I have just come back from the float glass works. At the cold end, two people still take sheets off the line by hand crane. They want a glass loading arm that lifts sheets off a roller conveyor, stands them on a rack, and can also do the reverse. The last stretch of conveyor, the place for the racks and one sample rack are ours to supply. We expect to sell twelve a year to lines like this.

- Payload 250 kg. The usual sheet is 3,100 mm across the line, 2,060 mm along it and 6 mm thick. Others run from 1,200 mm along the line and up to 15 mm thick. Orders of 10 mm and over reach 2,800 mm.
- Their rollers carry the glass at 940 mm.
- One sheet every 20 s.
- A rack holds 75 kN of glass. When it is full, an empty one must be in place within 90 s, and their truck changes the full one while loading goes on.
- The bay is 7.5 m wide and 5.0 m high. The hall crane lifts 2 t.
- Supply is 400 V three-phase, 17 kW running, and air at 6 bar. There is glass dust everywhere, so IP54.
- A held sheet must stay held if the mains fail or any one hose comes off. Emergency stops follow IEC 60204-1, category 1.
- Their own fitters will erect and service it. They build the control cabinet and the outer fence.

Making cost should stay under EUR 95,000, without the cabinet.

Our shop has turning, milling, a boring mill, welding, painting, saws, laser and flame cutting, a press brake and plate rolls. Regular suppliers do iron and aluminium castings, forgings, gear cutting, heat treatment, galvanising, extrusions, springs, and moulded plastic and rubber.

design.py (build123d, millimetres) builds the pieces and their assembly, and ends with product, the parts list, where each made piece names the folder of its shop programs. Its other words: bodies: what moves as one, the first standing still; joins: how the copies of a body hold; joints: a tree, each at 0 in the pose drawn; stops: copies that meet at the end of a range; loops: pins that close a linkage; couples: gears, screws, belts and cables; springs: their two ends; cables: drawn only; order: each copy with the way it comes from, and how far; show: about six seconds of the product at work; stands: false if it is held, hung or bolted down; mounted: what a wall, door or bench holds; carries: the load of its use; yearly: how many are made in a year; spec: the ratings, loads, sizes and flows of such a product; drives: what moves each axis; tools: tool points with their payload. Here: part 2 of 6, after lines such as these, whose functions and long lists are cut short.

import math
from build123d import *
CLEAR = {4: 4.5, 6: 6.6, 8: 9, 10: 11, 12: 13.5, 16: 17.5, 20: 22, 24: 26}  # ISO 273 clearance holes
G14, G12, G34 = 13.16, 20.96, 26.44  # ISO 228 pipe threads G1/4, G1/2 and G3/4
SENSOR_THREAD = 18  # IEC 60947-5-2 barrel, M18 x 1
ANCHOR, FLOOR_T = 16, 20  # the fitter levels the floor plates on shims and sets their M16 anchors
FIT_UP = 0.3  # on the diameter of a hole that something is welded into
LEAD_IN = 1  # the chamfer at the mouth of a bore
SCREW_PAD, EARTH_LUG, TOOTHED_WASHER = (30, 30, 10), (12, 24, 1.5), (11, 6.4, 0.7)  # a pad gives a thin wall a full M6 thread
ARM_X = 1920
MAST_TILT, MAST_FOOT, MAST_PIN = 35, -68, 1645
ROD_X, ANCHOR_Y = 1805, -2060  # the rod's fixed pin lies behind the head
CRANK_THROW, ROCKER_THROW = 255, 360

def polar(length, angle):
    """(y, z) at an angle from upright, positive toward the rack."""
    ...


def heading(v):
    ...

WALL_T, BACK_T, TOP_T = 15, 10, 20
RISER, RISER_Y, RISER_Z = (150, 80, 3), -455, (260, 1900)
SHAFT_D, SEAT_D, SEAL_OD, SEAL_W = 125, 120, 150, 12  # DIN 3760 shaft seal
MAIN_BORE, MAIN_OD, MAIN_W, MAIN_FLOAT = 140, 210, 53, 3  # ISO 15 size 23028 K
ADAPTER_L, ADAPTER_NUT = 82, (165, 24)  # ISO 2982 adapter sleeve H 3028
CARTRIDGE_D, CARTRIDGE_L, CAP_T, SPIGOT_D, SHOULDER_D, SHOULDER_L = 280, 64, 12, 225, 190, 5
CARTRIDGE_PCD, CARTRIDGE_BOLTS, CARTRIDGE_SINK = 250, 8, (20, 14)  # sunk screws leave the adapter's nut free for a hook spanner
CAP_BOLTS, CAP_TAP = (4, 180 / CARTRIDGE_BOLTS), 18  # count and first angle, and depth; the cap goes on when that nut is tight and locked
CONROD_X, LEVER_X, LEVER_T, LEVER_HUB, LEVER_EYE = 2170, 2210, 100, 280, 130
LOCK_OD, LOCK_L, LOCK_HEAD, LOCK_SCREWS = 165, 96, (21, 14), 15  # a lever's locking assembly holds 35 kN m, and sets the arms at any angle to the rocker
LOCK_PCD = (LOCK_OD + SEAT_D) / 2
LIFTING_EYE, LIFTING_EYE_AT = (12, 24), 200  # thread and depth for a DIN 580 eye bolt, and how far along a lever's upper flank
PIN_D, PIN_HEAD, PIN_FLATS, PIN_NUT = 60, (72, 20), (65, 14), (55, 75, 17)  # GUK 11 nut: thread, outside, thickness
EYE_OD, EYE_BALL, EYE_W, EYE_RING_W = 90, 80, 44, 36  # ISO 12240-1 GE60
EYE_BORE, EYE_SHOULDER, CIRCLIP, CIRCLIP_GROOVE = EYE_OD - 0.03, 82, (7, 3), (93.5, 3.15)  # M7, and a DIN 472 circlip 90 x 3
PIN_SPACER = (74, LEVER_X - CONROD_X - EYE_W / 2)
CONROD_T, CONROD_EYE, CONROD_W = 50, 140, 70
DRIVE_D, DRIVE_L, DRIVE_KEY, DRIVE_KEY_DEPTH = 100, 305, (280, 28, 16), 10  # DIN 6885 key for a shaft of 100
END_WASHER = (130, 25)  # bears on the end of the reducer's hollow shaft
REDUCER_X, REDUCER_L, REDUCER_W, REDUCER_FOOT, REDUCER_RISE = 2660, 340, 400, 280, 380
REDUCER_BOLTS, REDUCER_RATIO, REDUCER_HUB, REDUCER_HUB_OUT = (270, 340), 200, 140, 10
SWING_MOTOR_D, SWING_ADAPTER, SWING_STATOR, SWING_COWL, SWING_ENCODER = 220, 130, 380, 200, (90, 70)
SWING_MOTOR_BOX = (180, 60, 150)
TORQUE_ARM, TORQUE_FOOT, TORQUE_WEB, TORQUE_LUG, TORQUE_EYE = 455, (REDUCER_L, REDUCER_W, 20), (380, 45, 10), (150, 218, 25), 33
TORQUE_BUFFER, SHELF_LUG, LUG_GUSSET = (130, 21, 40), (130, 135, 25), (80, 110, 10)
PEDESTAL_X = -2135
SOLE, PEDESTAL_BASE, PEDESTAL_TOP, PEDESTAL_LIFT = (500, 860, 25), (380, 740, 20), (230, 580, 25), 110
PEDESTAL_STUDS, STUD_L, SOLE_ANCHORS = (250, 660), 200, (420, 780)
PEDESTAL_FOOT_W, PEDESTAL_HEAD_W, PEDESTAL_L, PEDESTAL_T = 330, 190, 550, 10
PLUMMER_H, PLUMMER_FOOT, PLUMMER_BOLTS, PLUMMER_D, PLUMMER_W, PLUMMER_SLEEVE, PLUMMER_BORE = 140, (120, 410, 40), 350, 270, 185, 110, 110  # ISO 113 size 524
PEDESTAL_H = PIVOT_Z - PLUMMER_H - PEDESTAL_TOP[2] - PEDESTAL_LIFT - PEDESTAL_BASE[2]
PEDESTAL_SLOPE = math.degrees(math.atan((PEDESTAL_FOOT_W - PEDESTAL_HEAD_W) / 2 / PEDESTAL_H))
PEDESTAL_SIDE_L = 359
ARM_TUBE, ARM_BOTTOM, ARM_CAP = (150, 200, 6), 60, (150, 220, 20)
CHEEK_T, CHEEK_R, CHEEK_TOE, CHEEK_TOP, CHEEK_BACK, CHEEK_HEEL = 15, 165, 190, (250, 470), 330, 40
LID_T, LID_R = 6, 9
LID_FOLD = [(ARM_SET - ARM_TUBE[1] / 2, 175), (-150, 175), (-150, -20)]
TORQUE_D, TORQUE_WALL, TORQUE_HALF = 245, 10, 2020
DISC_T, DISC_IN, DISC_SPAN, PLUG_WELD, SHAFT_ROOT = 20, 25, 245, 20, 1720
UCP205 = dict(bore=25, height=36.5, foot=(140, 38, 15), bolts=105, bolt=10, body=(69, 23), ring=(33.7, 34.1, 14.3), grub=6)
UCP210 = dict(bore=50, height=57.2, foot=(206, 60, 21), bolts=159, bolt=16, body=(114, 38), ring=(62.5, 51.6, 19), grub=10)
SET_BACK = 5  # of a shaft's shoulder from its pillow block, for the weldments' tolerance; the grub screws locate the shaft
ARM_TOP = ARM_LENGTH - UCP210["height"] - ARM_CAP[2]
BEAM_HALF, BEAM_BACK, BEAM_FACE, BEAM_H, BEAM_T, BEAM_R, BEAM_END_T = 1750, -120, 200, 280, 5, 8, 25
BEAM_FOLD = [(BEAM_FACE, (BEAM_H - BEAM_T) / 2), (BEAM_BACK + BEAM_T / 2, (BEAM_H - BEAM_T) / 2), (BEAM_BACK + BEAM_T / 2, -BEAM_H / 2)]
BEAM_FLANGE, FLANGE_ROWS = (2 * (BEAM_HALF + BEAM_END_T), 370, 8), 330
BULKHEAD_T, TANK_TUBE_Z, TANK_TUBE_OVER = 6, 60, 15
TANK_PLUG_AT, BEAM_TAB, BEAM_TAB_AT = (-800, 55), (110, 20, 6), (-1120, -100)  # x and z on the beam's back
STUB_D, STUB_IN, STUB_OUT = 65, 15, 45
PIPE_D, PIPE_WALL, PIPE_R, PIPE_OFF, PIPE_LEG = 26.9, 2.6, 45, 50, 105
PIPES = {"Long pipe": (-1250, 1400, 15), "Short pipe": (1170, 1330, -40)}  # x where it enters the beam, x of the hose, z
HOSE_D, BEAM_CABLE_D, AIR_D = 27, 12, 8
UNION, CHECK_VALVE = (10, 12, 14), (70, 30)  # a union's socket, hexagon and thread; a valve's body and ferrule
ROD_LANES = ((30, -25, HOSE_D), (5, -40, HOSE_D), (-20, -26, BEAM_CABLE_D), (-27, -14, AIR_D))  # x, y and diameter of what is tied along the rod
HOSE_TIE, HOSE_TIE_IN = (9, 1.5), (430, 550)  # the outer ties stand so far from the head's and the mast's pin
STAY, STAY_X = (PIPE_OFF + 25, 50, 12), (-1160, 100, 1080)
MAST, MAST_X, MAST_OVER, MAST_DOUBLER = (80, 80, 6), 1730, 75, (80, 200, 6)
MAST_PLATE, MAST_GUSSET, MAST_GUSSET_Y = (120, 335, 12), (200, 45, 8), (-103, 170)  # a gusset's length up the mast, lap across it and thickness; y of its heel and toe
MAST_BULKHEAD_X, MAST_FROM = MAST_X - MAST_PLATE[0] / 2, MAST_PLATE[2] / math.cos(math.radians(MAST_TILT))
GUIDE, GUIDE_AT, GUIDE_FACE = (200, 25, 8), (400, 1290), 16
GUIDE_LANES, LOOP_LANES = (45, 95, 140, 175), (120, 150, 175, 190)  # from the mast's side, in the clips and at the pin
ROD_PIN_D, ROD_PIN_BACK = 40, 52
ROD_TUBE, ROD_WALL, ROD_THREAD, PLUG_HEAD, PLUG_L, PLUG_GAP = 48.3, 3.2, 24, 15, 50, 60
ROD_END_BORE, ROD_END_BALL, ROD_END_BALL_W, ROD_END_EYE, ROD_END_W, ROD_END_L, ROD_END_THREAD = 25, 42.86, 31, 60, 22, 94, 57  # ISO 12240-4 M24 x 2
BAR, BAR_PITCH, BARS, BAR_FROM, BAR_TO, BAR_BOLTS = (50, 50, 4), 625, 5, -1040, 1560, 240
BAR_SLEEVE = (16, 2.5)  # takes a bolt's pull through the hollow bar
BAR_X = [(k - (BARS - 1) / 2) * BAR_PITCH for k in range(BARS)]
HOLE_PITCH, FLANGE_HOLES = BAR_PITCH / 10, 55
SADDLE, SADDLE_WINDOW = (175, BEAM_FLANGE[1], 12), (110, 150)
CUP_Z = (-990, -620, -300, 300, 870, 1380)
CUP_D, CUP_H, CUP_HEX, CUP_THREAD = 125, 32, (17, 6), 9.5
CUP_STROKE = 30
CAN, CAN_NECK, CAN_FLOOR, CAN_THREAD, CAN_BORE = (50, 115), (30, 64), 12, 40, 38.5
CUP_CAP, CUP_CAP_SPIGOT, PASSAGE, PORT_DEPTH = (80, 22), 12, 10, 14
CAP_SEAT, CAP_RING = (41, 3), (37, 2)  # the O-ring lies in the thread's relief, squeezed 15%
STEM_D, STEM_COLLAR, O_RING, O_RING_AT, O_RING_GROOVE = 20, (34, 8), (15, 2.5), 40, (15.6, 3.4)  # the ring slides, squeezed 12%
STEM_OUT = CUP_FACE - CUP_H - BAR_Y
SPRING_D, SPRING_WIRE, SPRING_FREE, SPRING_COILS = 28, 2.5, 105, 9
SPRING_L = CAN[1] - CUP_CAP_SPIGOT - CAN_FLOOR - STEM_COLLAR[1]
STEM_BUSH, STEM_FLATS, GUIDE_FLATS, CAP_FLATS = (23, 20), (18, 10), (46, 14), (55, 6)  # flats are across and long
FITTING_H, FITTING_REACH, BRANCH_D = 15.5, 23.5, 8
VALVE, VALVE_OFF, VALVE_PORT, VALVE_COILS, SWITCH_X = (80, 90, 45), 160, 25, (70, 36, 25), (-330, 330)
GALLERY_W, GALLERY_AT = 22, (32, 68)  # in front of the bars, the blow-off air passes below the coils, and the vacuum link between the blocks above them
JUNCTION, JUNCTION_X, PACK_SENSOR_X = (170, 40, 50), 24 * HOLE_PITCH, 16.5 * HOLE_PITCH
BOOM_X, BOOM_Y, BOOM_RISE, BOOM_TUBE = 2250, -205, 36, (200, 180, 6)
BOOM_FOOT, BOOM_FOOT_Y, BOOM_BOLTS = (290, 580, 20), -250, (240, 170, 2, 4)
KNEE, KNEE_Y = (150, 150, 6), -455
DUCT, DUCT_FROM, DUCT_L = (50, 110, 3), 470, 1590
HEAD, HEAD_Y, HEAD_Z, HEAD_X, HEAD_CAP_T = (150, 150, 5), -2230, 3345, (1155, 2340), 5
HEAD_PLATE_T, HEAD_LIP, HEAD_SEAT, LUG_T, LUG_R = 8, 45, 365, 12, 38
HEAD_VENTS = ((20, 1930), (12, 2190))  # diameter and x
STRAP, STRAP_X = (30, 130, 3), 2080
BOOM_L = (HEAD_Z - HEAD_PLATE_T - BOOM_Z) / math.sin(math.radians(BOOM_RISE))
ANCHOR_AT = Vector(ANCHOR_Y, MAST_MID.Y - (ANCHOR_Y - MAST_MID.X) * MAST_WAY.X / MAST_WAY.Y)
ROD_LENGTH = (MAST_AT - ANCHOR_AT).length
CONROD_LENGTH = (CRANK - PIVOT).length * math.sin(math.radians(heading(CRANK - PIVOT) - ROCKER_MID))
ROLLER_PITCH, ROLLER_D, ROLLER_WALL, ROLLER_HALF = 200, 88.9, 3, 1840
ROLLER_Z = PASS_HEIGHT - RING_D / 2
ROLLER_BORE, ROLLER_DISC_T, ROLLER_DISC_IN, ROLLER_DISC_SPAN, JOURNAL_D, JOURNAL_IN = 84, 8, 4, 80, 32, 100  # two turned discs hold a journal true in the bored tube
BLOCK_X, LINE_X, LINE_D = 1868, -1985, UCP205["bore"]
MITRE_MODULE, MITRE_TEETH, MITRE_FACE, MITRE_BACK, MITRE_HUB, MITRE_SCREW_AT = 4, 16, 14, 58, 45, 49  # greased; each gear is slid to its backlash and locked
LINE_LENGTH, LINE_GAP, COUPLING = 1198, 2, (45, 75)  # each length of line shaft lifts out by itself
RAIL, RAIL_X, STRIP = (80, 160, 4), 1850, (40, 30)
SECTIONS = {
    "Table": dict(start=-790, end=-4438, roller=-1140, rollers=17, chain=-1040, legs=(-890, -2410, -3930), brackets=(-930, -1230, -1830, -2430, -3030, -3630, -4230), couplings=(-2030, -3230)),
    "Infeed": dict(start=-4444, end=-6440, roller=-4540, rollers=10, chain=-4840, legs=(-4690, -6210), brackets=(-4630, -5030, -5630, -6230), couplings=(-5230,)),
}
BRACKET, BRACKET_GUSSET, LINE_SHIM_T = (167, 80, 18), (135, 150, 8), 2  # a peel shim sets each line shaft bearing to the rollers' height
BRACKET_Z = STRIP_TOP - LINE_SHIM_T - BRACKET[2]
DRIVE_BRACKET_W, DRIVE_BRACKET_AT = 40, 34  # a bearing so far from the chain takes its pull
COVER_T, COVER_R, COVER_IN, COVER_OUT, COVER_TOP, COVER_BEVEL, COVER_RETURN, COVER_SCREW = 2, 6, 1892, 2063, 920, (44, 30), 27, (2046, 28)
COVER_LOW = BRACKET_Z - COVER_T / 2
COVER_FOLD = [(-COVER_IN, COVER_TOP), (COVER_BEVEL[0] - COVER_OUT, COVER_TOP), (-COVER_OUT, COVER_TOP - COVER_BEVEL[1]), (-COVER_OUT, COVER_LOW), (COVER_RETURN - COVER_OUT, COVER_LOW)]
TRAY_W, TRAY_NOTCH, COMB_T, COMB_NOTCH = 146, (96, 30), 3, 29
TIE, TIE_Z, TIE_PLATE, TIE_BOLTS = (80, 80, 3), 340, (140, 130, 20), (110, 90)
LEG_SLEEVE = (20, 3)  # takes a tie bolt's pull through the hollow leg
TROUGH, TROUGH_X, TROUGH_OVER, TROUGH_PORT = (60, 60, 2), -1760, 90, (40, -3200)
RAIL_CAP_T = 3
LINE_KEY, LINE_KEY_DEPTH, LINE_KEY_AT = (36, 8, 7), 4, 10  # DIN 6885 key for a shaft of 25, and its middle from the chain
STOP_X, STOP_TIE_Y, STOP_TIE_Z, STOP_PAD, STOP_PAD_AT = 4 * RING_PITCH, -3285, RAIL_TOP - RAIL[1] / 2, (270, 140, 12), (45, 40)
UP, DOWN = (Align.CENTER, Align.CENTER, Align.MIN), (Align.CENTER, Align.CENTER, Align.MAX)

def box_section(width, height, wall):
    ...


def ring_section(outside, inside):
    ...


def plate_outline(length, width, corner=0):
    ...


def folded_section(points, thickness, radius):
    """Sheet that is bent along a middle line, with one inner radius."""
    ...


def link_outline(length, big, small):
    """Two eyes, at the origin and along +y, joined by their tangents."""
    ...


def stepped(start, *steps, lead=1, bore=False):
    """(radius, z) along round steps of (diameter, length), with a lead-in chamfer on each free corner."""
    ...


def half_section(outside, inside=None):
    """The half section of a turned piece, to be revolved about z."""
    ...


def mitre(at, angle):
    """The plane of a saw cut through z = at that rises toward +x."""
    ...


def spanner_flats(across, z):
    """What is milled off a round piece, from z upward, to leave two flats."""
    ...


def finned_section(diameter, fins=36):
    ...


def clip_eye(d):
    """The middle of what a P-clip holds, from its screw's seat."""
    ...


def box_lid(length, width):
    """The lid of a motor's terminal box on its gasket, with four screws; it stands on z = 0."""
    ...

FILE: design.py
def make_riser_duct():
    with BuildPart() as duct:
        extrude(box_section(*RISER), amount=RISER_Z[1] - RISER_Z[0])
    return duct.part


# ---------------------------------------------------------------- main bearings and crank drive
# A cartridge's z = 0 is the face of the wall that it is bolted to, and +z points away from that wall
CARTRIDGE = (stepped(-WALL_T, (SPIGOT_D - 0.1, WALL_T), (CARTRIDGE_D, CARTRIDGE_L)),
             stepped(-WALL_T, (SEAL_OD, SEAL_W), (SHAFT_D + 10, WALL_T - SEAL_W), (SHOULDER_D, SHOULDER_L), (MAIN_OD, CARTRIDGE_L - SHOULDER_L), bore=True))
CAP_FROM = SHOULDER_L + MAIN_W
BEARING_CAP = (stepped(CAP_FROM, (MAIN_OD - 0.2, CARTRIDGE_L - CAP_FROM), (CARTRIDGE_D, CAP_T)), stepped(CAP_FROM, (SHOULDER_D, CARTRIDGE_L + CAP_T - CAP_FROM), bore=True))
# On the main and crank shafts z = 0 is the shoulder behind the lever's seat
MAIN_SHAFT = stepped(SHAFT_ROOT - LEVER_X, (SHAFT_D, LEVER_X - SHAFT_ROOT), (SEAT_D, LEVER_T), lead=1.5)
CRANK_COLLAR, HOLLOW_L = REDUCER_X - REDUCER_HUB_OUT - LEVER_X - LEVER_T, REDUCER_L + 2 * REDUCER_HUB_OUT
CRANK_SHAFT = stepped(-CRANK_COLLAR - DRIVE_L, (DRIVE_D - 0.03, DRIVE_L), (SHAFT_D, CRANK_COLLAR), (SEAT_D, LEVER_T), lead=1.5)
KEY_AT = -CRANK_COLLAR - DRIVE_L / 2
NEAR_SHAFT = stepped(0, (SHAFT_D, -PEDESTAL_X - PLUMMER_SLEEVE / 2 - SHAFT_ROOT), (PLUMMER_BORE, PLUMMER_SLEEVE + 5), lead=1.5)
LINK_PIN = stepped(-PIN_HEAD[1], PIN_HEAD, (PIN_D - 0.02, LEVER_T + PIN_SPACER[1] + EYE_W - 4), (PIN_NUT[0] - 3, 4), (PIN_NUT[0], PIN_NUT[2] + 3))
PIN_SLEEVE = stepped(0, PIN_SPACER), stepped(0, (PIN_D + 0.4, PIN_SPACER[1]), bore=True)
EYE_FLOOR = (CONROD_T - EYE_RING_W) / 2


def make_bearing_cartridge():
    with BuildPart() as cartridge:
        revolve(half_section(*CARTRIDGE), Axis.Z)
        with Locations((0, 0, CARTRIDGE_L)):
            with PolarLocations(CARTRIDGE_PCD / 2, CARTRIDGE_BOLTS):
                CounterBoreHole(CLEAR[12] / 2, CARTRIDGE_SINK[0] / 2, CARTRIDGE_SINK[1])
            with PolarLocations(CARTRIDGE_PCD / 2, *CAP_BOLTS):
                Hole(10 / 2, depth=CAP_TAP + 2)
    return cartridge.part


def make_bearing_cap():
    with BuildPart() as cap:
        revolve(half_section(*BEARING_CAP), Axis.Z)
        with PolarLocations(CARTRIDGE_PCD / 2, *CAP_BOLTS):
            Hole(CLEAR[10] / 2)
    return cap.part


def make_main_bearing_outer():
    with BuildPart() as ring:
        revolve(half_section(stepped(0, (MAIN_OD, MAIN_W)), stepped(0, (172.1, 8), (194.1, MAIN_W - 16), (172.1, 8), lead=0, bore=True)), Axis.Z)
    return ring.part


def make_main_bearing_inner():
    """The inner ring with its two rows of rollers, on its adapter sleeve; the sleeve's nut lies toward +z."""
    outside = stepped(0, (172, 8.05), (194, MAIN_W - 16.1), (172, 8.05), ADAPTER_NUT, (MAIN_BORE, ADAPTER_L - MAIN_W - ADAPTER_NUT[1]), lead=0)
    with BuildPart() as ring:
        revolve(half_section(outside, stepped(0, (SHAFT_D, ADAPTER_L), bore=True)), Axis.Z)
        with Locations((0, 0, MAIN_W)), PolarLocations(ADAPTER_NUT[0] / 2, 4):
            Box(10, 12, ADAPTER_NUT[1], align=UP, mode=Mode.SUBTRACT)
    return ring.part


def make_shaft_seal():
    with BuildPart() as seal:
        revolve(half_section(stepped(0, (SEAL_OD + 0.3, SEAL_W), lead=0.5), stepped(0, (SEAL_OD - 6, SEAL_W - 3), (SHAFT_D - 1, 3), lead=0, bore=True)), Axis.Z)
    return seal.part


def make_locking_assembly():
    """Two double cones that its screws draw between a slit inner and a slit outer ring."""
    with BuildPart() as ring:
        revolve(half_section(stepped(0, (LOCK_OD, LOCK_L)), stepped(0, (SEAT_D, LOCK_L), bore=True)), Axis.Z)
        with Locations((0, 0, LOCK_L)), PolarLocations(LOCK_PCD / 2, LOCK_SCREWS):
            Cylinder(LOCK_HEAD[0] / 2 - 0.5, LOCK_HEAD[1], align=UP)
        with BuildSketch(Plane.XY.offset(LOCK_L + LOCK_HEAD[1])):
            with PolarLocations(LOCK_PCD / 2, LOCK_SCREWS):
                RegularPolygon(6, 6, major_radius=False)
        extrude(amount=-7, mode=Mode.SUBTRACT)
    return ring.part


def make_main_shaft():
    with BuildPart() as shaft:
        revolve(half_section(MAIN_SHAFT), Axis.Z)
    return shaft.part


def make_crank_shaft():
    with BuildPart() as shaft:
        revolve(half_section(CRANK_SHAFT), Axis.Z)
        with BuildSketch(Plane((0, DRIVE_D / 2 - DRIVE_KEY_DEPTH, KEY_AT), x_dir=(0, 0, 1), z_dir=(0, 1, 0))):
            SlotOverall(*DRIVE_KEY[:2])
        extrude(amount=DRIVE_KEY[2], mode=Mode.SUBTRACT)
        with Locations((0, 0, CRANK_SHAFT[0][1])):
            Hole(20 / 2, depth=42)  # DIN 332 D centre, M20
    return shaft.part


def make_near_shaft():
    with BuildPart() as shaft:
        revolve(half_section(NEAR_SHAFT), Axis.Z)
    return shaft.part


def make_end_washer():
    with BuildPart() as washer:
        extrude(ring_section(END_WASHER[0], CLEAR[20]), amount=END_WASHER[1])
    return washer.part


def lifting_eye(throw):
    """The plane on a lever's flank where its eye bolt seats."""
    lean = math.degrees(math.asin((LEVER_HUB - LEVER_EYE) / 2 / throw))
    return Plane(polar(LEVER_HUB / 2, 90 - lean) + polar(LIFTING_EYE_AT, -lean) + (0, 0, LEVER_T / 2), z_dir=polar(1, 90 - lean))


def make_lever(throw):
    with BuildPart() as lever:
        extrude(link_outline(throw, LEVER_HUB, LEVER_EYE), amount=LEVER_T, dir=(0, 0, 1))
        for y, d in ((0, LOCK_OD), (throw, PIN_D)):
            with Locations((0, y)):
                Hole(d / 2)
        chamfer([edge for face in lever.faces().filter_by(Plane.XY) for wire in face.inner_wires() for edge in wire.edges()], LEAD_IN)
        with Locations(lifting_eye(throw)):
            Hole(LIFTING_EYE[0] / 2, depth=LIFTING_EYE[1])
    return lever.part


def make_rocker():
    return make_lever(ROCKER_THROW)


def make_crank():
    return make_lever(CRANK_THROW)


def make_connecting_rod():
    with BuildPart() as rod:
        with BuildSketch() as outline:
            with Locations((0, CONROD_LENGTH / 2)):
                Rectangle(CONROD_W, CONROD_LENGTH)
            with Locations((0, 0), (0, CONROD_LENGTH)):
                Circle(CONROD_EYE / 2)
            fillet(outline.vertices().filter_by(lambda v: abs(abs(v.X) - CONROD_W / 2) < 0.01), CONROD_W)
        extrude(amount=CONROD_T)
        with Locations((0, 0, CONROD_T), (0, CONROD_LENGTH, CONROD_T)):
            CounterBoreHole(EYE_SHOULDER / 2, EYE_BORE / 2, CONROD_T - EYE_FLOOR)
            with Locations((0, 0, -EYE_FLOOR)):
                Cylinder(CIRCLIP_GROOVE[0] / 2, CIRCLIP_GROOVE[1], align=UP, mode=Mode.SUBTRACT)
        chamfer([edge for wire in rod.faces().sort_by(Axis.Z)[-1].inner_wires() for edge in wire.edges()], LEAD_IN)
    return rod.part


def make_circlip():
    outside, (width, thickness) = CIRCLIP_GROOVE[0], CIRCLIP
    with BuildPart() as clip:
        with BuildSketch():
            add(ring_section(outside, outside - 2 * width))
            Rectangle(14, outside, align=(Align.CENTER, Align.MIN), mode=Mode.SUBTRACT)
            with Locations(*[polar((outside - width) / 2 - 0.5, s * 14) for s in (-1, 1)]):
                Circle(1.5, mode=Mode.SUBTRACT)
        extrude(amount=thickness)
    return clip.part


def make_link_pin():
    with BuildPart() as pin:
        revolve(half_section(LINK_PIN), Axis.Z)
        extrude(spanner_flats(PIN_FLATS[0], -PIN_HEAD[1]), amount=PIN_FLATS[1], mode=Mode.SUBTRACT)
    return pin.part


def make_pin_spacer():
    with BuildPart() as spacer:
        revolve(half_section(*PIN_SLEEVE), Axis.Z)
    return spacer.part


def make_eye_bearing_outer():
    with BuildPart() as ring:
        Cylinder(EYE_OD / 2, EYE_RING_W)
        Sphere(EYE_BALL / 2 + 0.04, mode=Mode.SUBTRACT)
    return ring.part


def make_eye_bearing_inner():
    with BuildPart() as ball:
        Sphere(EYE_BALL / 2)
        Cylinder(EYE_BALL, EYE_W, mode=Mode.INTERSECT)
        Hole(PIN_D / 2)
    return ball.part


# The swing gearmotor: z runs along the hollow shaft from the case's inner face, y up to the motor
WHEEL_D, WHEEL_AT, WHEEL_W = 330, 120, 100
MOTOR_FROM = REDUCER_L + SWING_ADAPTER


def make_swing_reducer():
    with BuildPart() as case:
        with BuildSketch():
            with Locations((0, REDUCER_RISE)):
                Circle(REDUCER_W / 2)
            with Locations((0, (REDUCER_RISE - REDUCER_FOOT) / 2)):
                Rectangle(REDUCER_W, REDUCER_RISE + REDUCER_FOOT)
        extrude(amount=REDUCER_L)
        fillet(case.edges().filter_by(Axis.Z, reverse=True).filter_by(lambda e: e.center().Y > 1 - REDUCER_FOOT), 20)
        with Locations(*[(0, y, REDUCER_L / 2) for y in (-150, -60, 60, 150)]):
            Box(REDUCER_W + 16, 14, REDUCER_L - 60)  # ribs
        with Locations((0, REDUCER_RISE, REDUCER_L)):
            Cylinder(150, 25, align=UP)  # IEC 132 B5 flange
            Cylinder(SWING_MOTOR_D / 2, SWING_ADAPTER, align=UP)
        Hole(REDUCER_HUB / 2 + 0.05)
        with Locations((0, 0, WHEEL_AT + WHEEL_W / 2)):
            Cylinder(WHEEL_D / 2 + 1, WHEEL_W + 0.2, mode=Mode.SUBTRACT)
        with Locations(Pos(0, -REDUCER_FOOT, REDUCER_L / 2) * Rot(90, 0, 0)), GridLocations(*REDUCER_BOLTS[::-1], 2, 2):
            Hole(20 / 2, depth=36)
    return case.part


def make_swing_output():
    """The hollow shaft with the last wheel, whose teeth are not drawn."""
    with BuildPart() as shaft:
        with Locations((0, 0, REDUCER_L / 2)):
            Cylinder(REDUCER_HUB / 2, HOLLOW_L)
        with Locations((0, 0, WHEEL_AT)):
            Cylinder(WHEEL_D / 2, WHEEL_W, align=UP)
        Hole(DRIVE_D / 2)
        with Locations((0, DRIVE_D / 2 - DRIVE_KEY_DEPTH, REDUCER_L / 2)):
            Box(DRIVE_KEY[1] + 0.04, 2 * DRIVE_KEY[2] + 0.8, HOLLOW_L, mode=Mode.SUBTRACT)
    return shaft.part


def make_swing_motor():
    with BuildPart() as motor:
        extrude(Pos(0, REDUCER_RISE, MOTOR_FROM) * finned_section(SWING_MOTOR_D), amount=SWING_STATOR)
        with Locations((-SWING_MOTOR_D / 2, REDUCER_RISE, MOTOR_FROM + 130)):
            Box(2 * SWING_MOTOR_BOX[1], SWING_MOTOR_BOX[2], SWING_MOTOR_BOX[0])  # terminal box with the brake's rectifier
            add(Pos(-SWING_MOTOR_BOX[1], 0, 0) * Rot(0, -90, 0) * box_lid(SWING_MOTOR_BOX[0], SWING_MOTOR_BOX[2]))
    return motor.part


def make_swing_brake():
    """Spring-applied brake and fan under their cowl, with the absolute encoder on the end."""
    with BuildPart() as cowl:
        with Locations((0, REDUCER_RISE, MOTOR_FROM + SWING_STATOR)):
            Cylinder(SWING_MOTOR_D / 2, SWING_COWL, align=UP)
            fillet(cowl.edges().group_by(Axis.Z)[-1], 20)
            Cylinder(SWING_ENCODER[0] / 2, SWING_COWL + SWING_ENCODER[1], align=UP)
    return cowl.part


def make_torque_arm_foot():
    with BuildPart() as foot:
        extrude(plate_outline(*TORQUE_FOOT[:2], 15), amount=TORQUE_FOOT[2])
        with GridLocations(*REDUCER_BOLTS, 2, 2):
            Hole(CLEAR[20] / 2)
    return foot.part


def make_torque_arm_web():
    """Hangs from the foot at y = 0."""
    top, toe, thickness = TORQUE_WEB
    with BuildPart() as web:
        with BuildSketch():
            Polygon((-top / 2, 0), (-toe / 2, -TORQUE_LUG[1]), (toe / 2, -TORQUE_LUG[1]), (top / 2, 0), align=None)
        extrude(amount=thickness)
    return web.part


def make_torque_arm_lug():
    """The buffers' bolt passes through the origin, with room all round."""
    with BuildPart() as lug:
        extrude(Pos(0, TORQUE_ARM - REDUCER_FOOT - TORQUE_FOOT[2] - TORQUE_LUG[1] / 2) * plate_outline(*TORQUE_LUG[:2]), amount=TORQUE_LUG[2])
        Hole(TORQUE_EYE / 2)
    return lug.part


def make_torque_buffer():
    with BuildPart() as buffer:
        extrude(ring_section(*TORQUE_BUFFER[:2]), amount=TORQUE_BUFFER[2])
    return buffer.part


# ---------------------------------------------------------------- pedestal
def make_sole_plate():
    with BuildPart() as plate:
        extrude(plate_outline(*SOLE[:2], 15), amount=SOLE[2])
        with GridLocations(*PEDESTAL_STUDS, 2, 2):
            Hole(24 / 2)
        with GridLocations(*SOLE_ANCHORS, 2, 2):
            Hole(CLEAR[ANCHOR] / 2)
    return plate.part


def make_levelling_stud():
    with BuildPart() as stud:
        Cylinder(24 / 2, STUD_L, align=DOWN)
    return stud.part


def make_pedestal_base():
    with BuildPart() as plate:
        extrude(plate_outline(*PEDESTAL_BASE[:2], 15), amount=PEDESTAL_BASE[2])
        Hole(100 / 2)  # vent
        with GridLocations(*PEDESTAL_STUDS, 2, 2):
            Hole(CLEAR[24] / 2)
    return plate.part


def make_pedestal_end():
    with BuildPart() as plate:
        with BuildSketch():
            Trapezoid(PEDESTAL_FOOT_W, PEDESTAL_H, 90 - PEDESTAL_SLOPE, align=(Align.CENTER, Align.MIN))
        extrude(amount=PEDESTAL_T)
    return plate.part


def make_pedestal_side():
    with BuildPart() as plate:
        extrude(plate_outline(PEDESTAL_SIDE_L, PEDESTAL_L), amount=PEDESTAL_T)
    return plate.part


def make_pedestal_top():
    with BuildPart() as plate:
        extrude(plate_outline(*PEDESTAL_TOP[:2], 10), amount=PEDESTAL_TOP[2])
        with GridLocations(1, PLUMMER_BOLTS, 1, 2):
            Hole(24 / 2)
    return plate.part


def make_plummer_block():
    """The shaft lies along x and enters from +x."""
    with BuildPart() as block:
        extrude(plate_outline(*PLUMMER_FOOT[:2], 15), amount=PLUMMER_FOOT[2])
        Box(PLUMMER_FOOT[0], PLUMMER_D + 16, PLUMMER_H + 45, align=UP)  # base and cap meet at the shaft's height
        with Locations(Pos(0, 0, PLUMMER_H) * Rot(0, 90, 0)):
            Cylinder(PLUMMER_D / 2, PLUMMER_W)
            fillet(block.edges().filter_by(GeomType.CIRCLE).filter_by(lambda e: abs(abs(e.center().X) - PLUMMER_W / 2) < 0.01), 28)
            with Locations((0, 0, -PLUMMER_SLEEVE / 2 - 10)):
                Cylinder(SHAFT_D / 2 + 8.05, PLUMMER_W, align=UP, mode=Mode.SUBTRACT)
            Cylinder(86.05, MAIN_W + 0.1, mode=Mode.SUBTRACT)
        with GridLocations(1, PLUMMER_BOLTS, 1, 2):
            Hole(CLEAR[24] / 2)
    return block.part


def make_plummer_ring():
    with BuildPart() as ring:
        with Locations(Pos(0, 0, PLUMMER_H) * Rot(0, 90, 0)):
            Cylinder(SHAFT_D / 2 + 8, PLUMMER_SLEEVE)
            Cylinder(86, MAIN_W)
            Hole(PLUMMER_BORE / 2)
    return ring.part


# ---------------------------------------------------------------- arms
def make_torque_tube():
    with BuildPart() as tube:
        extrude(ring_section(TORQUE_D, TORQUE_D - 2 * TORQUE_WALL), amount=2 * TORQUE_HALF)
        with Locations(*[Pos(0, 0, TORQUE_HALF + s * (TORQUE_HALF - DISC_IN - DISC_SPAN)) * Rot(0, 0, turn) * Rot(0, 90, 0) for s in (-1, 1) for turn in (0, 120, 240)]):
            Cylinder(PLUG_WELD / 2, TORQUE_D, align=UP, mode=Mode.SUBTRACT)
    return tube.part


def make_shaft_disc():
    with BuildPart() as disc:
        extrude(ring_section(TORQUE_D - 2 * TORQUE_WALL - FIT_UP, SHAFT_D + FIT_UP), amount=DISC_T)
    return disc.part


def make_arm_tube():
    with BuildPart() as tube:
        extrude(box_section(*ARM_TUBE), amount=ARM_TOP - ARM_BOTTOM)
    return tube.part


def make_arm_cheek():
    heel = Vector(CHEEK_BACK, CHEEK_HEEL)
    touch = polar(CHEEK_R, heading(heel) + math.degrees(math.acos(CHEEK_R / heel.length)))
    with BuildPart() as cheek:
        with BuildSketch():
            with BuildLine():
                Polyline(touch, heel, (CHEEK_BACK, CHEEK_TOP[1]), CHEEK_TOP, (-CHEEK_R, CHEEK_TOE), (-CHEEK_R, 0))
                ThreePointArc((-CHEEK_R, 0), (0, -CHEEK_R), touch)
            make_face()
        extrude(amount=CHEEK_T)
        Hole((TORQUE_D + FIT_UP) / 2)
    return cheek.part


def make_arm_lid():
    with BuildPart() as lid:
        extrude(folded_section(LID_FOLD, LID_T, LID_R), amount=ARM_TUBE[0], dir=(0, 0, 1))
    return lid.part


def make_arm_cap():
    with BuildPart() as cap:
        extrude(plate_outline(*ARM_CAP[:2], 10), amount=ARM_CAP[2])
        with GridLocations(1, UCP210["bolts"], 1, 2):
            Hole(UCP210["bolt"] / 2)
    return cap.part


# ---------------------------------------------------------------- beam, mast and rod
STUB_SHOULDER = ARM_X - UCP210["ring"][2] - SET_BACK - BEAM_HALF
BEAM_STUB = stepped(-STUB_IN, (STUB_D, STUB_IN + STUB_SHOULDER), (UCP210["bore"] - 0.02, SET_BACK + UCP210["ring"][2] + STUB_OUT))
ROD_PIN_SHOULDER = ROD_X - MAST_X - ROD_END_BALL_W / 2
ROD_PIN = stepped(-ROD_PIN_BACK, (ROD_PIN_D, ROD_PIN_BACK + ROD_PIN_SHOULDER), (ROD_END_BORE - 0.03, ROD_END_BALL_W - 4), (16, 5), (20, 22))
ROD_PLUG = stepped(0, (ROD_TUBE - 2 * ROD_WALL - FIT_UP, PLUG_L - PLUG_HEAD), (48, PLUG_HEAD)), stepped(0, (ROD_THREAD, PLUG_L), lead=0, bore=True)
ROD_TUBE_L = ROD_LENGTH - 2 * (PLUG_GAP + PLUG_HEAD)
HOSE_TIES = (HOSE_TIE_IN[0], ROD_LENGTH / 2, ROD_LENGTH - HOSE_TIE_IN[1])


def make_beam_shell():
    """The top and back of the beam, built along z, with x toward the cups."""
    with BuildPart() as shell:
        extrude(folded_section(BEAM_FOLD, BEAM_T, BEAM_R), amount=2 * BEAM_HALF, dir=(0, 0, 1))
        with Locations(*[Pos(BEAM_BACK, z, BEAM_HALF + x) * Rot(0, 90, 0) for x, _, z in PIPES.values()]):
            Hole((PIPE_D + FIT_UP) / 2, depth=BEAM_T)
        with Locations(Pos(BEAM_BACK, TANK_PLUG_AT[1], BEAM_HALF + TANK_PLUG_AT[0]) * Rot(0, 90, 0)):
            Hole(G14 / 2, depth=BEAM_T)
    return shell.part


def make_beam_floor():
    with BuildPart() as floor:
        extrude(plate_outline(2 * BEAM_HALF, BEAM_FACE - BEAM_BACK - BEAM_T), amount=BEAM_T)
    return floor.part


def make_beam_flange():
    with BuildPart() as flange:
        with BuildSketch():
            RectangleRounded(*BEAM_FLANGE[:2], 5)
            with Locations(*[(x, 0) for x in (*BAR_X[1:], MAST_BULKHEAD_X)]):
                Rectangle(BULKHEAD_T + FIT_UP, BEAM_H - 2 * BEAM_T, mode=Mode.SUBTRACT)
        extrude(amount=BEAM_FLANGE[2])
        with GridLocations(HOLE_PITCH, FLANGE_ROWS, FLANGE_HOLES, 2):
            Hole(CLEAR[10] / 2)  # the bars can be set anywhere along these rows
        with Locations(*[(x + VALVE_OFF, 0) for x in BAR_X]):
            Hole(G12 / 2)
        with Locations(*[(x, 0) for x in SWITCH_X]):
            Hole(G14 / 2)
        with Locations((PACK_SENSOR_X, -FLANGE_ROWS / 2)):
            Hole(SENSOR_THREAD / 2)
        with Locations((MAST_X, 0)):
            Hole(10 / 2)  # vents the cell under the mast
    return flange.part


def beam_outline(inset, front=BEAM_FACE):
    """The beam's section in (y, z), set in from its top, back and floor."""
    with BuildSketch() as outline:
        with Locations((front, 0)):
            Rectangle(front - BEAM_BACK - inset, BEAM_H - 2 * inset, align=(Align.MAX, Align.CENTER))
        fillet(outline.vertices().group_by(Axis.X)[0].sort_by(Axis.Y)[-1], BEAM_R + BEAM_T - inset)
    return outline.sketch


def make_beam_end():
    with BuildPart() as plate:
        extrude(beam_outline(0), amount=BEAM_END_T)
        Hole((STUB_D + FIT_UP) / 2)
    return plate.part


def make_bulkhead(tubes=(1,)):
    with BuildPart() as plate:
        extrude(beam_outline(BEAM_T + FIT_UP / 2, BEAM_FACE + BEAM_FLANGE[2] / 2), amount=BULKHEAD_T)
        for s in tubes:
            with Locations((0, s * TANK_TUBE_Z)):
                Hole((PIPE_D + FIT_UP) / 2)
    return plate.part


def make_middle_bulkhead():
    return make_bulkhead((1, -1))


def make_mast_bulkhead():
    return make_bulkhead(tubes=())


def make_tank_tube():
    with BuildPart() as tube:
        extrude(ring_section(PIPE_D, PIPE_D - 2 * PIPE_WALL), amount=BAR_PITCH + 2 * TANK_TUBE_OVER)
    return tube.part


def make_tank_plug():
    """It seats on z = 0, with its G1/4 thread toward -z."""
    with BuildPart() as plug:
        revolve(half_section(stepped(-12, (G14, 12), (19, 5), lead=0.6)), Axis.Z)
        with BuildSketch(Plane.XY.offset(5)):
            RegularPolygon(3, 6, major_radius=False)
        extrude(amount=-7, mode=Mode.SUBTRACT)
    return plug.part


def make_beam_tab():
    with BuildPart() as tab:
        extrude(plate_outline(*BEAM_TAB[:2]), amount=BEAM_TAB[2])
    return tab.part


def make_beam_stub():
    with BuildPart() as stub:
        revolve(half_section(BEAM_STUB), Axis.Z)
    return stub.part


def make_pipe(start, end, _):
    """Leaves the beam along -y and turns to +x."""
    with BuildPart() as pipe:
        with BuildLine() as path:
            FilletPolyline((0, PIPE_LEG), (0, 0), (end - start, 0), radius=PIPE_R)
        sweep(Plane((0, PIPE_LEG, 0), z_dir=(0, -1, 0)) * ring_section(PIPE_D, PIPE_D - 2 * PIPE_WALL), path.line)
    return pipe.part


def make_long_pipe():
    return make_pipe(*PIPES["Long pipe"])


def make_short_pipe():
    return make_pipe(*PIPES["Short pipe"])


def make_hose_union():
    """The pipe ends at z = 0, and the G3/4 thread points to +z."""
    socket, hexagon, screw = UNION
    with BuildPart() as union:
        revolve(half_section(stepped(-socket, (33, socket + hexagon), (G34, screw)), stepped(-socket, (PIPE_D + FIT_UP, socket), (15, hexagon + screw), lead=0, bore=True)), Axis.Z)
        with BuildSketch(Plane.XY.offset(2)):
            RegularPolygon(36 / 2, 6, major_radius=False)
            Circle(15 / 2, mode=Mode.SUBTRACT)
        extrude(amount=hexagon - 2)
    return union.part


def make_check_valve():
    """It seats on the union at z = 0, and the hose leaves along +z; the poppet is not drawn."""
    body, ferrule = CHECK_VALVE
    port = UNION[2] + 4
    with BuildPart() as valve:
        revolve(half_section(stepped(0, (33, body + ferrule)), stepped(0, (G34, port), (15, body - port), (HOSE_D, ferrule), lead=0, bore=True)), Axis.Z)
        with BuildSketch(Plane.XY.offset(2)):
            RegularPolygon(36 / 2, 6, major_radius=False)
            Circle(30 / 2, mode=Mode.SUBTRACT)
        extrude(amount=body - 4)
    return valve.part


def make_pipe_stay():
    with BuildPart() as stay:
        with BuildSketch() as outline:
            with Locations((PIPE_OFF, 0)):
                Rectangle(*STAY[:2], align=(Align.MAX, Align.CENTER))
            fillet(outline.vertices().group_by(Axis.X)[0], 15)
        extrude(amount=STAY[2])
        Hole((PIPE_D + FIT_UP) / 2)
    return stay.part


def make_mast():
    """Built along z from where its axis meets the beam's top; the pin lies along y."""
    with BuildPart() as mast:
        extrude(Pos(0, 0, -MAST[0]) * box_section(*MAST), amount=MAST[0] + MAST_PIN + MAST_OVER)
        split(bisect_by=mitre(MAST_FROM, -MAST_TILT))
        with Locations(Pos(0, 0, MAST_PIN) * Rot(90, 0, 0)):
            Hole((ROD_PIN_D + FIT_UP) / 2)
    return mast.part

def make_mast_cap():
    with BuildPart() as cap:
        extrude(plate_outline(*MAST[:2], 2 * MAST[2]), amount=MAST[2])
        Hole(6 / 2)  # vent
    return cap.part


def make_mast_doubler():
    """The rod's pin passes through the origin."""
    with BuildPart() as plate:
        extrude(Pos(0, MAST_OVER - MAST_DOUBLER[1] / 2) * plate_outline(*MAST_DOUBLER[:2], 5), amount=MAST_DOUBLER[2])
        Hole((ROD_PIN_D + FIT_UP) / 2)
    return plate.part


def make_mast_plate():
    with BuildPart() as plate:
        extrude(plate_outline(*MAST_PLATE[:2], 8), amount=MAST_PLATE[2])
    return plate.part


def make_mast_gusset():
    """In (y, z), from the top of the mast's plate."""
    (length, lap, thickness), (heel, toe) = MAST_GUSSET, MAST_GUSSET_Y
    top = Vector(heel, 0) + polar(length, -MAST_TILT)
    with BuildPart() as gusset:
        with BuildSketch():
            Polygon((heel, 0), (toe, 0), (toe, 12), top + polar(lap, 90 - MAST_TILT), top, align=None)
        extrude(amount=thickness)
    return gusset.part


def guide_screws():
    """The diameter of each line on a hose guide, and the x of its clip's screw."""
    return [(d, lane - clip_eye(d).position.X) for (_, _, d), lane in zip(ROD_LANES, GUIDE_LANES)]


def make_hose_guide():
    with BuildPart() as guide:
        with BuildSketch() as outline:
            Rectangle(*GUIDE[:2], align=(Align.MIN, Align.CENTER))
            fillet(outline.vertices().group_by(Axis.X)[-1], 5)
        extrude(amount=GUIDE[2])
        with Locations(*[(x, 0) for _, x in guide_screws()]):
            Hole(6 / 2)
    return guide.part


def make_rod_pin():
    with BuildPart() as pin:
        revolve(half_section(ROD_PIN), Axis.Z)
    return pin.part


def make_rod_tube():
    with BuildPart() as tube:
        extrude(ring_section(ROD_TUBE, ROD_TUBE - 2 * ROD_WALL), amount=ROD_TUBE_L)
    return tube.part


def bundle_outline(grow):
    """What a band encloses that lies round the rod, the cable and the hoses."""
    rounds = [(Vector(x, y), d / 2 + grow) for x, y, d in ((0, 0, ROD_TUBE), *ROD_LANES[::-1])]
    corners = []
    for (a, near), (b, far) in zip(rounds, rounds[1:] + rounds[:1]):
        out = heading(b - a) + math.degrees(math.acos((near - far) / (b - a).length))
        corners += [a + polar(near, out), b + polar(far, out)]
    with BuildSketch() as outline:
        Polygon(*corners, align=None)
        for centre, radius in rounds:
            with Locations(centre):
                Circle(radius)
    return outline.sketch


def make_hose_tie():
    with BuildPart() as tie:
        extrude(bundle_outline(HOSE_TIE[1]), amount=HOSE_TIE[0])
        extrude(bundle_outline(0), amount=HOSE_TIE[0], mode=Mode.SUBTRACT)
    return tie.part


def make_rod_plug():
    with BuildPart() as plug:
        revolve(half_section(*ROD_PLUG), Axis.Z)
    return plug.part


def make_rod_end():
    """The ball's centre is the origin, its bore runs along y, the stud along -z."""
    with BuildPart() as body:
        with Locations(Rot(90, 0, 0)):
            Cylinder(ROD_END_EYE / 2, ROD_END_W)
        fillet(body.edges().filter_by(GeomType.CIRCLE), 3)
        with Locations((0, 0, -ROD_END_L)):
            Cylinder(ROD_THREAD / 2, ROD_END_L - ROD_END_EYE / 2 + 5, align=UP)
        with Locations(Rot(90, 0, 0)):
            Sphere(ROD_END_BALL / 2 + 0.03, mode=Mode.SUBTRACT)
    return body.part


def make_rod_end_ball():
    with BuildPart() as ball:
        with Locations(Rot(90, 0, 0)):
            Sphere(ROD_END_BALL / 2)
            Cylinder(ROD_END_BALL, ROD_END_BALL_W, mode=Mode.INTERSECT)
            Hole(ROD_END_BORE / 2)
    return ball.part


# ---------------------------------------------------------------- suction bars
# A cup holder's z = 0 is the bar's back, and +z points to the glass
CUP_GUIDE = (stepped(-CAN[1], CAN, (CAN_NECK[0], BAR[1] - 5), (CAN_NECK[0] - 2.4, 3), (CAN_NECK[0], CAN_NECK[1] - BAR[1] + 2), lead=0.8),
             stepped(-CAN[1], CAP_SEAT, (CAN_THREAD, CUP_CAP_SPIGOT + 4 - CAP_SEAT[1]), (CAN_BORE, CAN[1] - CAN_FLOOR - CUP_CAP_SPIGOT - 4),
                     (STEM_D, CAN_FLOOR + CAN_NECK[1] - STEM_BUSH[1]), STEM_BUSH, lead=0.8, bore=True))
CAP_PROFILE = (stepped(-CAN[1] - CUP_CAP[1], (CUP_CAP[0] - 16, CAP_FLATS[1]), (CUP_CAP[0], CUP_CAP[1] - CAP_FLATS[1]), (CAN_THREAD - 2.4, CAP_SEAT[1]), (CAN_THREAD, CUP_CAP_SPIGOT - CAP_SEAT[1]), lead=2),
               stepped(-CAN[1] - CUP_CAP[1], (G14, PORT_DEPTH), (PASSAGE, CUP_CAP[1] + CUP_CAP_SPIGOT - PORT_DEPTH), lead=0, bore=True))
STEM_TAIL = SPRING_L - CUP_STROKE
STEM_FROM = -CAN_FLOOR - STEM_COLLAR[1] - STEM_TAIL
CUP_STEM = (stepped(STEM_FROM, (STEM_D, STEM_TAIL), STEM_COLLAR, (STEM_D - 0.06, CAN_FLOOR + O_RING_AT - O_RING_GROOVE[1] / 2), O_RING_GROOVE, (STEM_D - 0.06, STEM_OUT - O_RING_AT - O_RING_GROOVE[1] / 2), lead=0.3),
            stepped(STEM_FROM, (PASSAGE, STEM_OUT - STEM_FROM - PORT_DEPTH), (G14, PORT_DEPTH), lead=0, bore=True))


def make_bar_saddle():
    with BuildPart() as saddle:
        with BuildSketch():
            RectangleRounded(*SADDLE[:2], 12)
            RectangleRounded(*SADDLE_WINDOW, 20, mode=Mode.SUBTRACT)
        extrude(amount=SADDLE[2])
        with GridLocations(2 * HOLE_PITCH, FLANGE_ROWS, 2, 2):
            Hole(10 / 2)
        with GridLocations(1, BAR_BOLTS, 1, 2):
            Hole(10 / 2)
    return saddle.part


def make_suction_bar():
    with BuildPart() as bar:
        extrude(Pos(0, 0, BAR_FROM) * box_section(*BAR), amount=BAR_TO - BAR_FROM)
        with Locations(*[Pos(0, 0, z) * Rot(90, 0, 0) for z in CUP_Z]):
            Hole(CAN_NECK[0] / 2 + 0.25)
        with Locations(*[Pos(0, 0, s * BAR_BOLTS / 2) * Rot(90, 0, 0) for s in (-1, 1)]):
            Hole(CLEAR[10] / 2)
            Cylinder(BAR_SLEEVE[0] / 2 + 0.25, BAR[1], align=DOWN, mode=Mode.SUBTRACT)
    return bar.part


def make_bar_sleeve():
    with BuildPart() as sleeve:
        extrude(ring_section(BAR_SLEEVE[0], BAR_SLEEVE[0] - 2 * BAR_SLEEVE[1]), amount=BAR[1] - BAR[2])
    return sleeve.part


def make_cup_guide():
    with BuildPart() as guide:
        revolve(half_section(*CUP_GUIDE), Axis.Z)
        extrude(spanner_flats(GUIDE_FLATS[0], -CAN[1]), amount=GUIDE_FLATS[1], mode=Mode.SUBTRACT)
    return guide.part


def make_stem_bush():
    """The felt wiper lies in its mouth, toward +z."""
    outside, length = STEM_BUSH
    with BuildPart() as bush:
        revolve(half_section(stepped(0, (outside + 0.04, length), lead=0.5), stepped(0, (STEM_D, length), lead=0.3, bore=True)), Axis.Z)
    return bush.part


def make_cup_cap():
    with BuildPart() as cap:
        revolve(half_section(*CAP_PROFILE), Axis.Z)
        extrude(spanner_flats(CAP_FLATS[0], -CAN[1] - CUP_CAP[1]), amount=CAP_FLATS[1], mode=Mode.SUBTRACT)
    return cap.part


def make_cup_stem():
    with BuildPart() as stem:
        revolve(half_section(*CUP_STEM), Axis.Z)
        extrude(spanner_flats(STEM_FLATS[0], STEM_OUT - STEM_FLATS[1]), amount=STEM_FLATS[1], mode=Mode.SUBTRACT)
    return stem.part


def make_cup_spring():
    with BuildPart() as spring:
        extrude(ring_section(SPRING_D, SPRING_D - 2 * SPRING_WIRE), amount=SPRING_L)
    return spring.part


def make_o_ring(inside, cord):
    with BuildPart() as ring:
        Torus((inside + cord) / 2, cord / 2)
    return ring.part


def make_cup_nipple():
    """The hexagon seats on z = 0, the G1/4 thread points to +z."""
    with BuildPart() as nipple:
        with BuildSketch():
            RegularPolygon(CUP_HEX[0] / 2, 6, major_radius=False)
        extrude(amount=-CUP_HEX[1])
        Cylinder(G14 / 2, CUP_THREAD, align=UP)
        Cylinder(6, CUP_HEX[1] + 10, align=DOWN)
        with Locations((0, 0, -CUP_HEX[1] - 5)):
            Cone(6, 7.25, 4, align=DOWN)  # barb that keeps the cup on
        Hole(3)
    return nipple.part


def make_suction_cup():
    neck, roof = -CUP_HEX[1], 8 - CUP_H
    with BuildPart() as cup:
        revolve(half_section([(CUP_D / 2, 1.25 - CUP_H), (0.365 * CUP_D, roof + 3.5), (11, neck - 8), (11, neck)],
                             [(CUP_D / 2, -CUP_H), (0.33 * CUP_D, roof), (6, roof), (6, neck - 9), (7.25, neck - 5), (6, neck - 5), (6, neck)]), Axis.Z)
    return cup.part


def make_fitting(outlets):
    """A push-in fitting: it seats on z = 0, the G1/4 thread points to -z, the outlets along y."""
    with BuildPart() as fitting:
        with BuildSketch():
            RegularPolygon(8, 6, major_radius=False)
        extrude(amount=5.5)
        Cylinder(G14 / 2, 7, align=DOWN)
        Cylinder(7, FITTING_H + 8, align=UP)
        for way in outlets:
            with Locations(Pos(0, 0, FITTING_H) * Rot(-90 * way, 0, 0)):
                Cylinder(7.5, FITTING_REACH, align=UP)
                Cylinder(BRANCH_D / 2, FITTING_REACH, align=UP, mode=Mode.SUBTRACT)
        Hole(2.8, depth=FITTING_H)
    return fitting.part


def make_vacuum_valve():
    """It seats on z = 0 with its G1/2 inlet. Three valves have a push-in outlet toward -y, the fourth toward +y; coils, blow-off valve and link stand on top."""
    with BuildPart() as valve:
        Cylinder(G12 / 2, BEAM_FLANGE[2], align=DOWN)
        Cylinder(15, 10, align=UP)
        with Locations((0, 0, 10)):
            Box(*VALVE, align=UP)
            Box(*VALVE_COILS[:2], VALVE[2] + VALVE_COILS[2], align=UP)
            with GridLocations(1, 2 * GALLERY_AT[0], 1, 2):
                Box(VALVE[0], GALLERY_W, VALVE[2] + VALVE_COILS[2], align=UP)
        with Locations(*[Pos(0, s * GALLERY_AT[0], GALLERY_AT[1]) * Rot(0, 90, 0) for s in (-1, 1)]):
            Hole(AIR_D / 2)  # the ends that take no hose are plugged
        with Locations(*[Pos(k * VALVE_PORT, s * VALVE[1] / 2, 10 + VALVE[2] / 2) * Rot(-90 * s, 0, 0) for k, s in ((-1, 1), (-1, -1), (0, -1), (1, -1))]):
            Hole(BRANCH_D / 2, depth=PORT_DEPTH)
        Hole(6, depth=10 + VALVE[2] / 2)
    return valve.part


def make_junction_box():
    """It seats on z = 0, where it is tapped for two bolts."""
    with BuildPart() as box:
        extrude(plate_outline(*JUNCTION[:2], 5), amount=JUNCTION[2])
        with GridLocations(2 * HOLE_PITCH, 1, 2, 1):
            Hole(10 / 2, depth=15)
    return box.part


def make_vacuum_switch():
    with BuildPart() as switch:
        Cylinder(G14 / 2, BEAM_FLANGE[2], align=DOWN)
        Cylinder(15, 50, align=UP)
        Cylinder(6, 65, align=UP)  # M12 plug
    return switch.part


# ---------------------------------------------------------------- boom
KNEE_H = (BOOM_Y - BOOM_TUBE[0] / 2 / math.sin(math.radians(BOOM_RISE)) - KNEE_Y) * math.tan(math.radians(BOOM_RISE))
HEAD_FRONT, HEAD_BACK = HEAD_Y - HEAD[0] / 2, HEAD_Y + HEAD[0] / 2


def make_boom_foot():
    with BuildPart() as foot:
        extrude(plate_outline(*BOOM_FOOT[:2], 15), amount=BOOM_FOOT[2])
        with GridLocations(*BOOM_BOLTS):
            Hole(CLEAR[16] / 2)
        with Locations((0, BOOM_Y - BOOM_FOOT_Y), (0, KNEE_Y - BOOM_FOOT_Y)):
            Hole(30 / 2)  # vents
    return foot.part


def make_boom():
    with BuildPart() as boom:
        extrude(Pos(0, 0, -BOOM_TUBE[0]) * box_section(*BOOM_TUBE), amount=BOOM_L + 2 * BOOM_TUBE[0])
        split(bisect_by=mitre(0, BOOM_RISE - 90))
        split(bisect_by=mitre(BOOM_L, BOOM_RISE - 90), keep=Keep.BOTTOM)
    return boom.part


def make_boom_knee():
    with BuildPart() as block:
        extrude(box_section(*KNEE), amount=KNEE_H + KNEE[0])
        split(bisect_by=mitre(KNEE_H, -BOOM_RISE), keep=Keep.BOTTOM)
    return block.part


def make_boom_duct():
    with BuildPart() as duct:
        extrude(box_section(*DUCT), amount=DUCT_L)
    return duct.part


def make_head_plate():
    """Lies under the head and caps the boom; the origin is under the head's front edge, over the boom."""
    left, right, seat = HEAD_X[0] - HEAD_CAP_T - BOOM_X, BOOM_TUBE[1] / 2 + 8, HEAD[0] + HEAD_LIP
    with BuildPart() as plate:
        with BuildSketch():
            Polygon((left, 0), (right, 0), (right, HEAD_SEAT), (-right, HEAD_SEAT), (-right, seat), (left, seat), align=None)
        extrude(amount=HEAD_PLATE_T)
        with Locations((left + HOLE_PITCH / 2, seat - 18)), GridLocations(HOLE_PITCH, 1, 8, 1, align=(Align.MIN, Align.CENTER)):
            Hole(CLEAR[10] / 2)  # for hose ties
        with Locations((0, HEAD[0] / 2)):
            Hole(30 / 2)  # vent
    return plate.part


def make_head():
    with BuildPart() as head:
        extrude(box_section(*HEAD), amount=HEAD_X[1] - HEAD_X[0])
        for d, x in HEAD_VENTS:
            with Locations(Pos(-HEAD[0] / 2, 0, x - HEAD_X[0]) * Rot(0, 90, 0)):
                Hole(d / 2, depth=HEAD[2])
    return head.part


def make_head_cap():
    with BuildPart() as cap:
        extrude(plate_outline(*HEAD[:2], 2 * HEAD[2]), amount=HEAD_CAP_T)
    return cap.part


def make_head_strap():
    with BuildPart() as strap:
        extrude(plate_outline(*STRAP[:2]), amount=STRAP[2])
    return strap.part


def make_anchor_lug():
    """In (y, z) about the rod's fixed pin."""
    back, low, high, lip = HEAD_BACK - ANCHOR_AT.X, HEAD_Z - ANCHOR_AT.Y, HEAD_Z + HEAD[1] - 15 - ANCHOR_AT.Y, HEAD_LIP + 5
    with BuildPart() as lug:
        with BuildSketch():
            with BuildLine():
                Polyline(polar(LUG_R, 45), (back + 15, high), (back, high), (back, low), (back + lip, low), polar(LUG_R, 225))
                ThreePointArc(polar(LUG_R, 225), polar(LUG_R, 135), polar(LUG_R, 45))
            make_face()
        extrude(amount=LUG_T)
        Hole((ROD_PIN_D + FIT_UP) / 2)
    return lug.part


# ---------------------------------------------------------------- conveyor
# Long pieces of a section are built along z, from its start toward its end
JOURNAL_SHOULDER = BLOCK_X - UCP205["ring"][2] - SET_BACK - ROLLER_HALF
IDLE_JOURNAL = stepped(-JOURNAL_IN, (JOURNAL_D - 0.02, JOURNAL_IN + JOURNAL_SHOULDER), (LINE_D - 0.02, UCP205["ring"][1] + 2 * SET_BACK))
DRIVE_JOURNAL = stepped(-JOURNAL_IN, (JOURNAL_D - 0.02, JOURNAL_IN + JOURNAL_SHOULDER), (LINE_D - 0.02, -LINE_X - 26 - ROLLER_HALF - JOURNAL_SHOULDER))
ROLLER_DISC = stepped(0, (ROLLER_BORE - 0.04, ROLLER_DISC_T), lead=0.5), stepped(0, (JOURNAL_D, ROLLER_DISC_T), lead=0, bore=True)
ROLLER_BORE_L = ROLLER_DISC_IN + ROLLER_DISC_SPAN + ROLLER_DISC_T + 8
ROLLER_PLUG, ROLLER_PLUG_IN = 6, ROLLER_DISC_IN + ROLLER_DISC_SPAN + ROLLER_DISC_T / 2  # plug welds hold the inner discs and are ground flush
LINE_OVER = 30  # of a line shaft beyond its first gear or bearing
TROUGH_Y = SECTIONS["Table"]["legs"][0] + TROUGH_OVER, SECTIONS["Infeed"]["legs"][0] - TROUGH_OVER
TROUGH_SCREWS = [y for section in SECTIONS.values() for y in section["legs"] if y > TROUGH_Y[1]]


def roller_ys(section):
    return [section["roller"] - k * ROLLER_PITCH for k in range(section["rollers"])]


def section_length(section):
    return section["start"] - section["end"]


def line_bearings(section):
    """y of the line shaft's bearings: beside the chain, and on each bracket among the rollers."""
    return [section["chain"] + DRIVE_BRACKET_AT, *(y for y in section["brackets"] if y < section["roller"])]


def line_span(section):
    """y of the two ends of a line shaft's first length."""
    return max(*line_bearings(section), section["roller"] + MITRE_BACK) + LINE_OVER, section["couplings"][0] + LINE_GAP / 2


def cover_screws(section):
    return [y - COVER_SCREW[1] for y in section["brackets"][1::2]] + [section["brackets"][-1] + COVER_SCREW[1]]


def make_table_rail():
    section = SECTIONS["Table"]
    with BuildPart() as rail:
        extrude(box_section(*RAIL), amount=section_length(section))
        with Locations(Pos(0, 0, section["start"] - STOP_TIE_Y) * Rot(0, 90, 0)), GridLocations(*TIE_BOLTS, 2, 2):
            Hole((LEG_SLEEVE[0] + FIT_UP) / 2)
    return rail.part


def make_infeed_rail():
    with BuildPart() as rail:
        extrude(box_section(*RAIL), amount=section_length(SECTIONS["Infeed"]))
    return rail.part


def make_rail_cap():
    with BuildPart() as cap:
        extrude(plate_outline(*RAIL[:2], 2 * RAIL[2]), amount=RAIL_CAP_T)
        Hole(6 / 2)  # vent
    return cap.part


def make_screw_pad():
    with BuildPart() as pad:
        extrude(plate_outline(*SCREW_PAD[:2], 3), amount=SCREW_PAD[2])
        Hole(6 / 2)
    return pad.part


def make_strip(section):
    with BuildPart() as strip:
        extrude(plate_outline(*STRIP), amount=section_length(section))
        with Locations(*[Pos(0, 0, section["start"] - y + s * UCP205["bolts"] / 2) * Rot(90, 0, 0) for y in roller_ys(section) for s in (-1, 1)]):
            Hole(UCP205["bolt"] / 2)
    return strip.part


def make_table_strip():
    return make_strip(SECTIONS["Table"])


def make_infeed_strip():
    return make_strip(SECTIONS["Infeed"])


def make_cover(section):
    with BuildPart() as cover:
        extrude(Pos(COVER_IN, -COVER_TOP) * folded_section(COVER_FOLD, COVER_T, COVER_R), amount=section_length(section), dir=(0, 0, 1))
        with Locations(*[Pos(COVER_IN - COVER_SCREW[0], COVER_LOW - COVER_TOP, section["start"] - y) * Rot(90, 0, 0) for y in cover_screws(section)]):
            Hole(CLEAR[6] / 2, depth=COVER_T)
    return cover.part


def make_table_cover():
    return make_cover(SECTIONS["Table"])


def make_infeed_cover():
    return make_cover(SECTIONS["Infeed"])


def make_cover_end():
    with BuildPart() as plate:
        with BuildSketch():
            Polygon(*[(x + COVER_IN, z - COVER_TOP) for x, z in (*COVER_FOLD[:4], (-COVER_IN, COVER_LOW))], align=None)
        extrude(amount=COVER_T)
    return plate.part


def make_tray(section):
    """Stands out from the strip along +x; the chain passes through its notch."""
    with BuildPart() as tray:
        with BuildSketch():
            Rectangle(TRAY_W, section_length(section), align=Align.MIN)
            with Locations((TRAY_W, section["start"] - section["chain"])):
                Rectangle(*TRAY_NOTCH, align=(Align.MAX, Align.CENTER), mode=Mode.SUBTRACT)
        extrude(amount=COVER_T)
    return tray.part


def make_table_tray():
    return make_tray(SECTIONS["Table"])


def make_infeed_tray():
    return make_tray(SECTIONS["Infeed"])


def make_comb(section):
    """In (y, z) from the section's end and the brackets' top; the rollers' journals drop into its notches."""
    foot = BRACKET_Z + BRACKET[2]
    with BuildPart() as comb:
        with BuildSketch():
            Rectangle(section_length(section), COVER_TOP - COMB_T - foot, align=Align.MIN)
            with Locations(*[(y - section["end"], ROLLER_Z - foot + COMB_NOTCH) for y in roller_ys(section)]):
                SlotCenterToCenter(2 * COMB_NOTCH, COMB_NOTCH, rotation=90, mode=Mode.SUBTRACT)
        extrude(amount=COMB_T)
    return comb.part


def make_table_comb():
    return make_comb(SECTIONS["Table"])


def make_infeed_comb():
    return make_comb(SECTIONS["Infeed"])


def make_line_shaft(section):
    start, end = line_span(section)
    with BuildPart() as shaft:
        Cylinder(LINE_D / 2, start - end, align=UP)
        with BuildSketch(Plane((LINE_D / 2 - LINE_KEY_DEPTH, 0, section["chain"] - LINE_KEY_AT - end), x_dir=(0, 0, 1), z_dir=(1, 0, 0))):
            SlotOverall(*LINE_KEY[:2])
        extrude(amount=LINE_KEY[2], mode=Mode.SUBTRACT)
    return shaft.part


def make_table_line_shaft():
    return make_line_shaft(SECTIONS["Table"])


def make_infeed_line_shaft():
    return make_line_shaft(SECTIONS["Infeed"])


def make_line_extension():
    with BuildPart() as shaft:
        Cylinder(LINE_D / 2, LINE_LENGTH, align=UP)
    return shaft.part
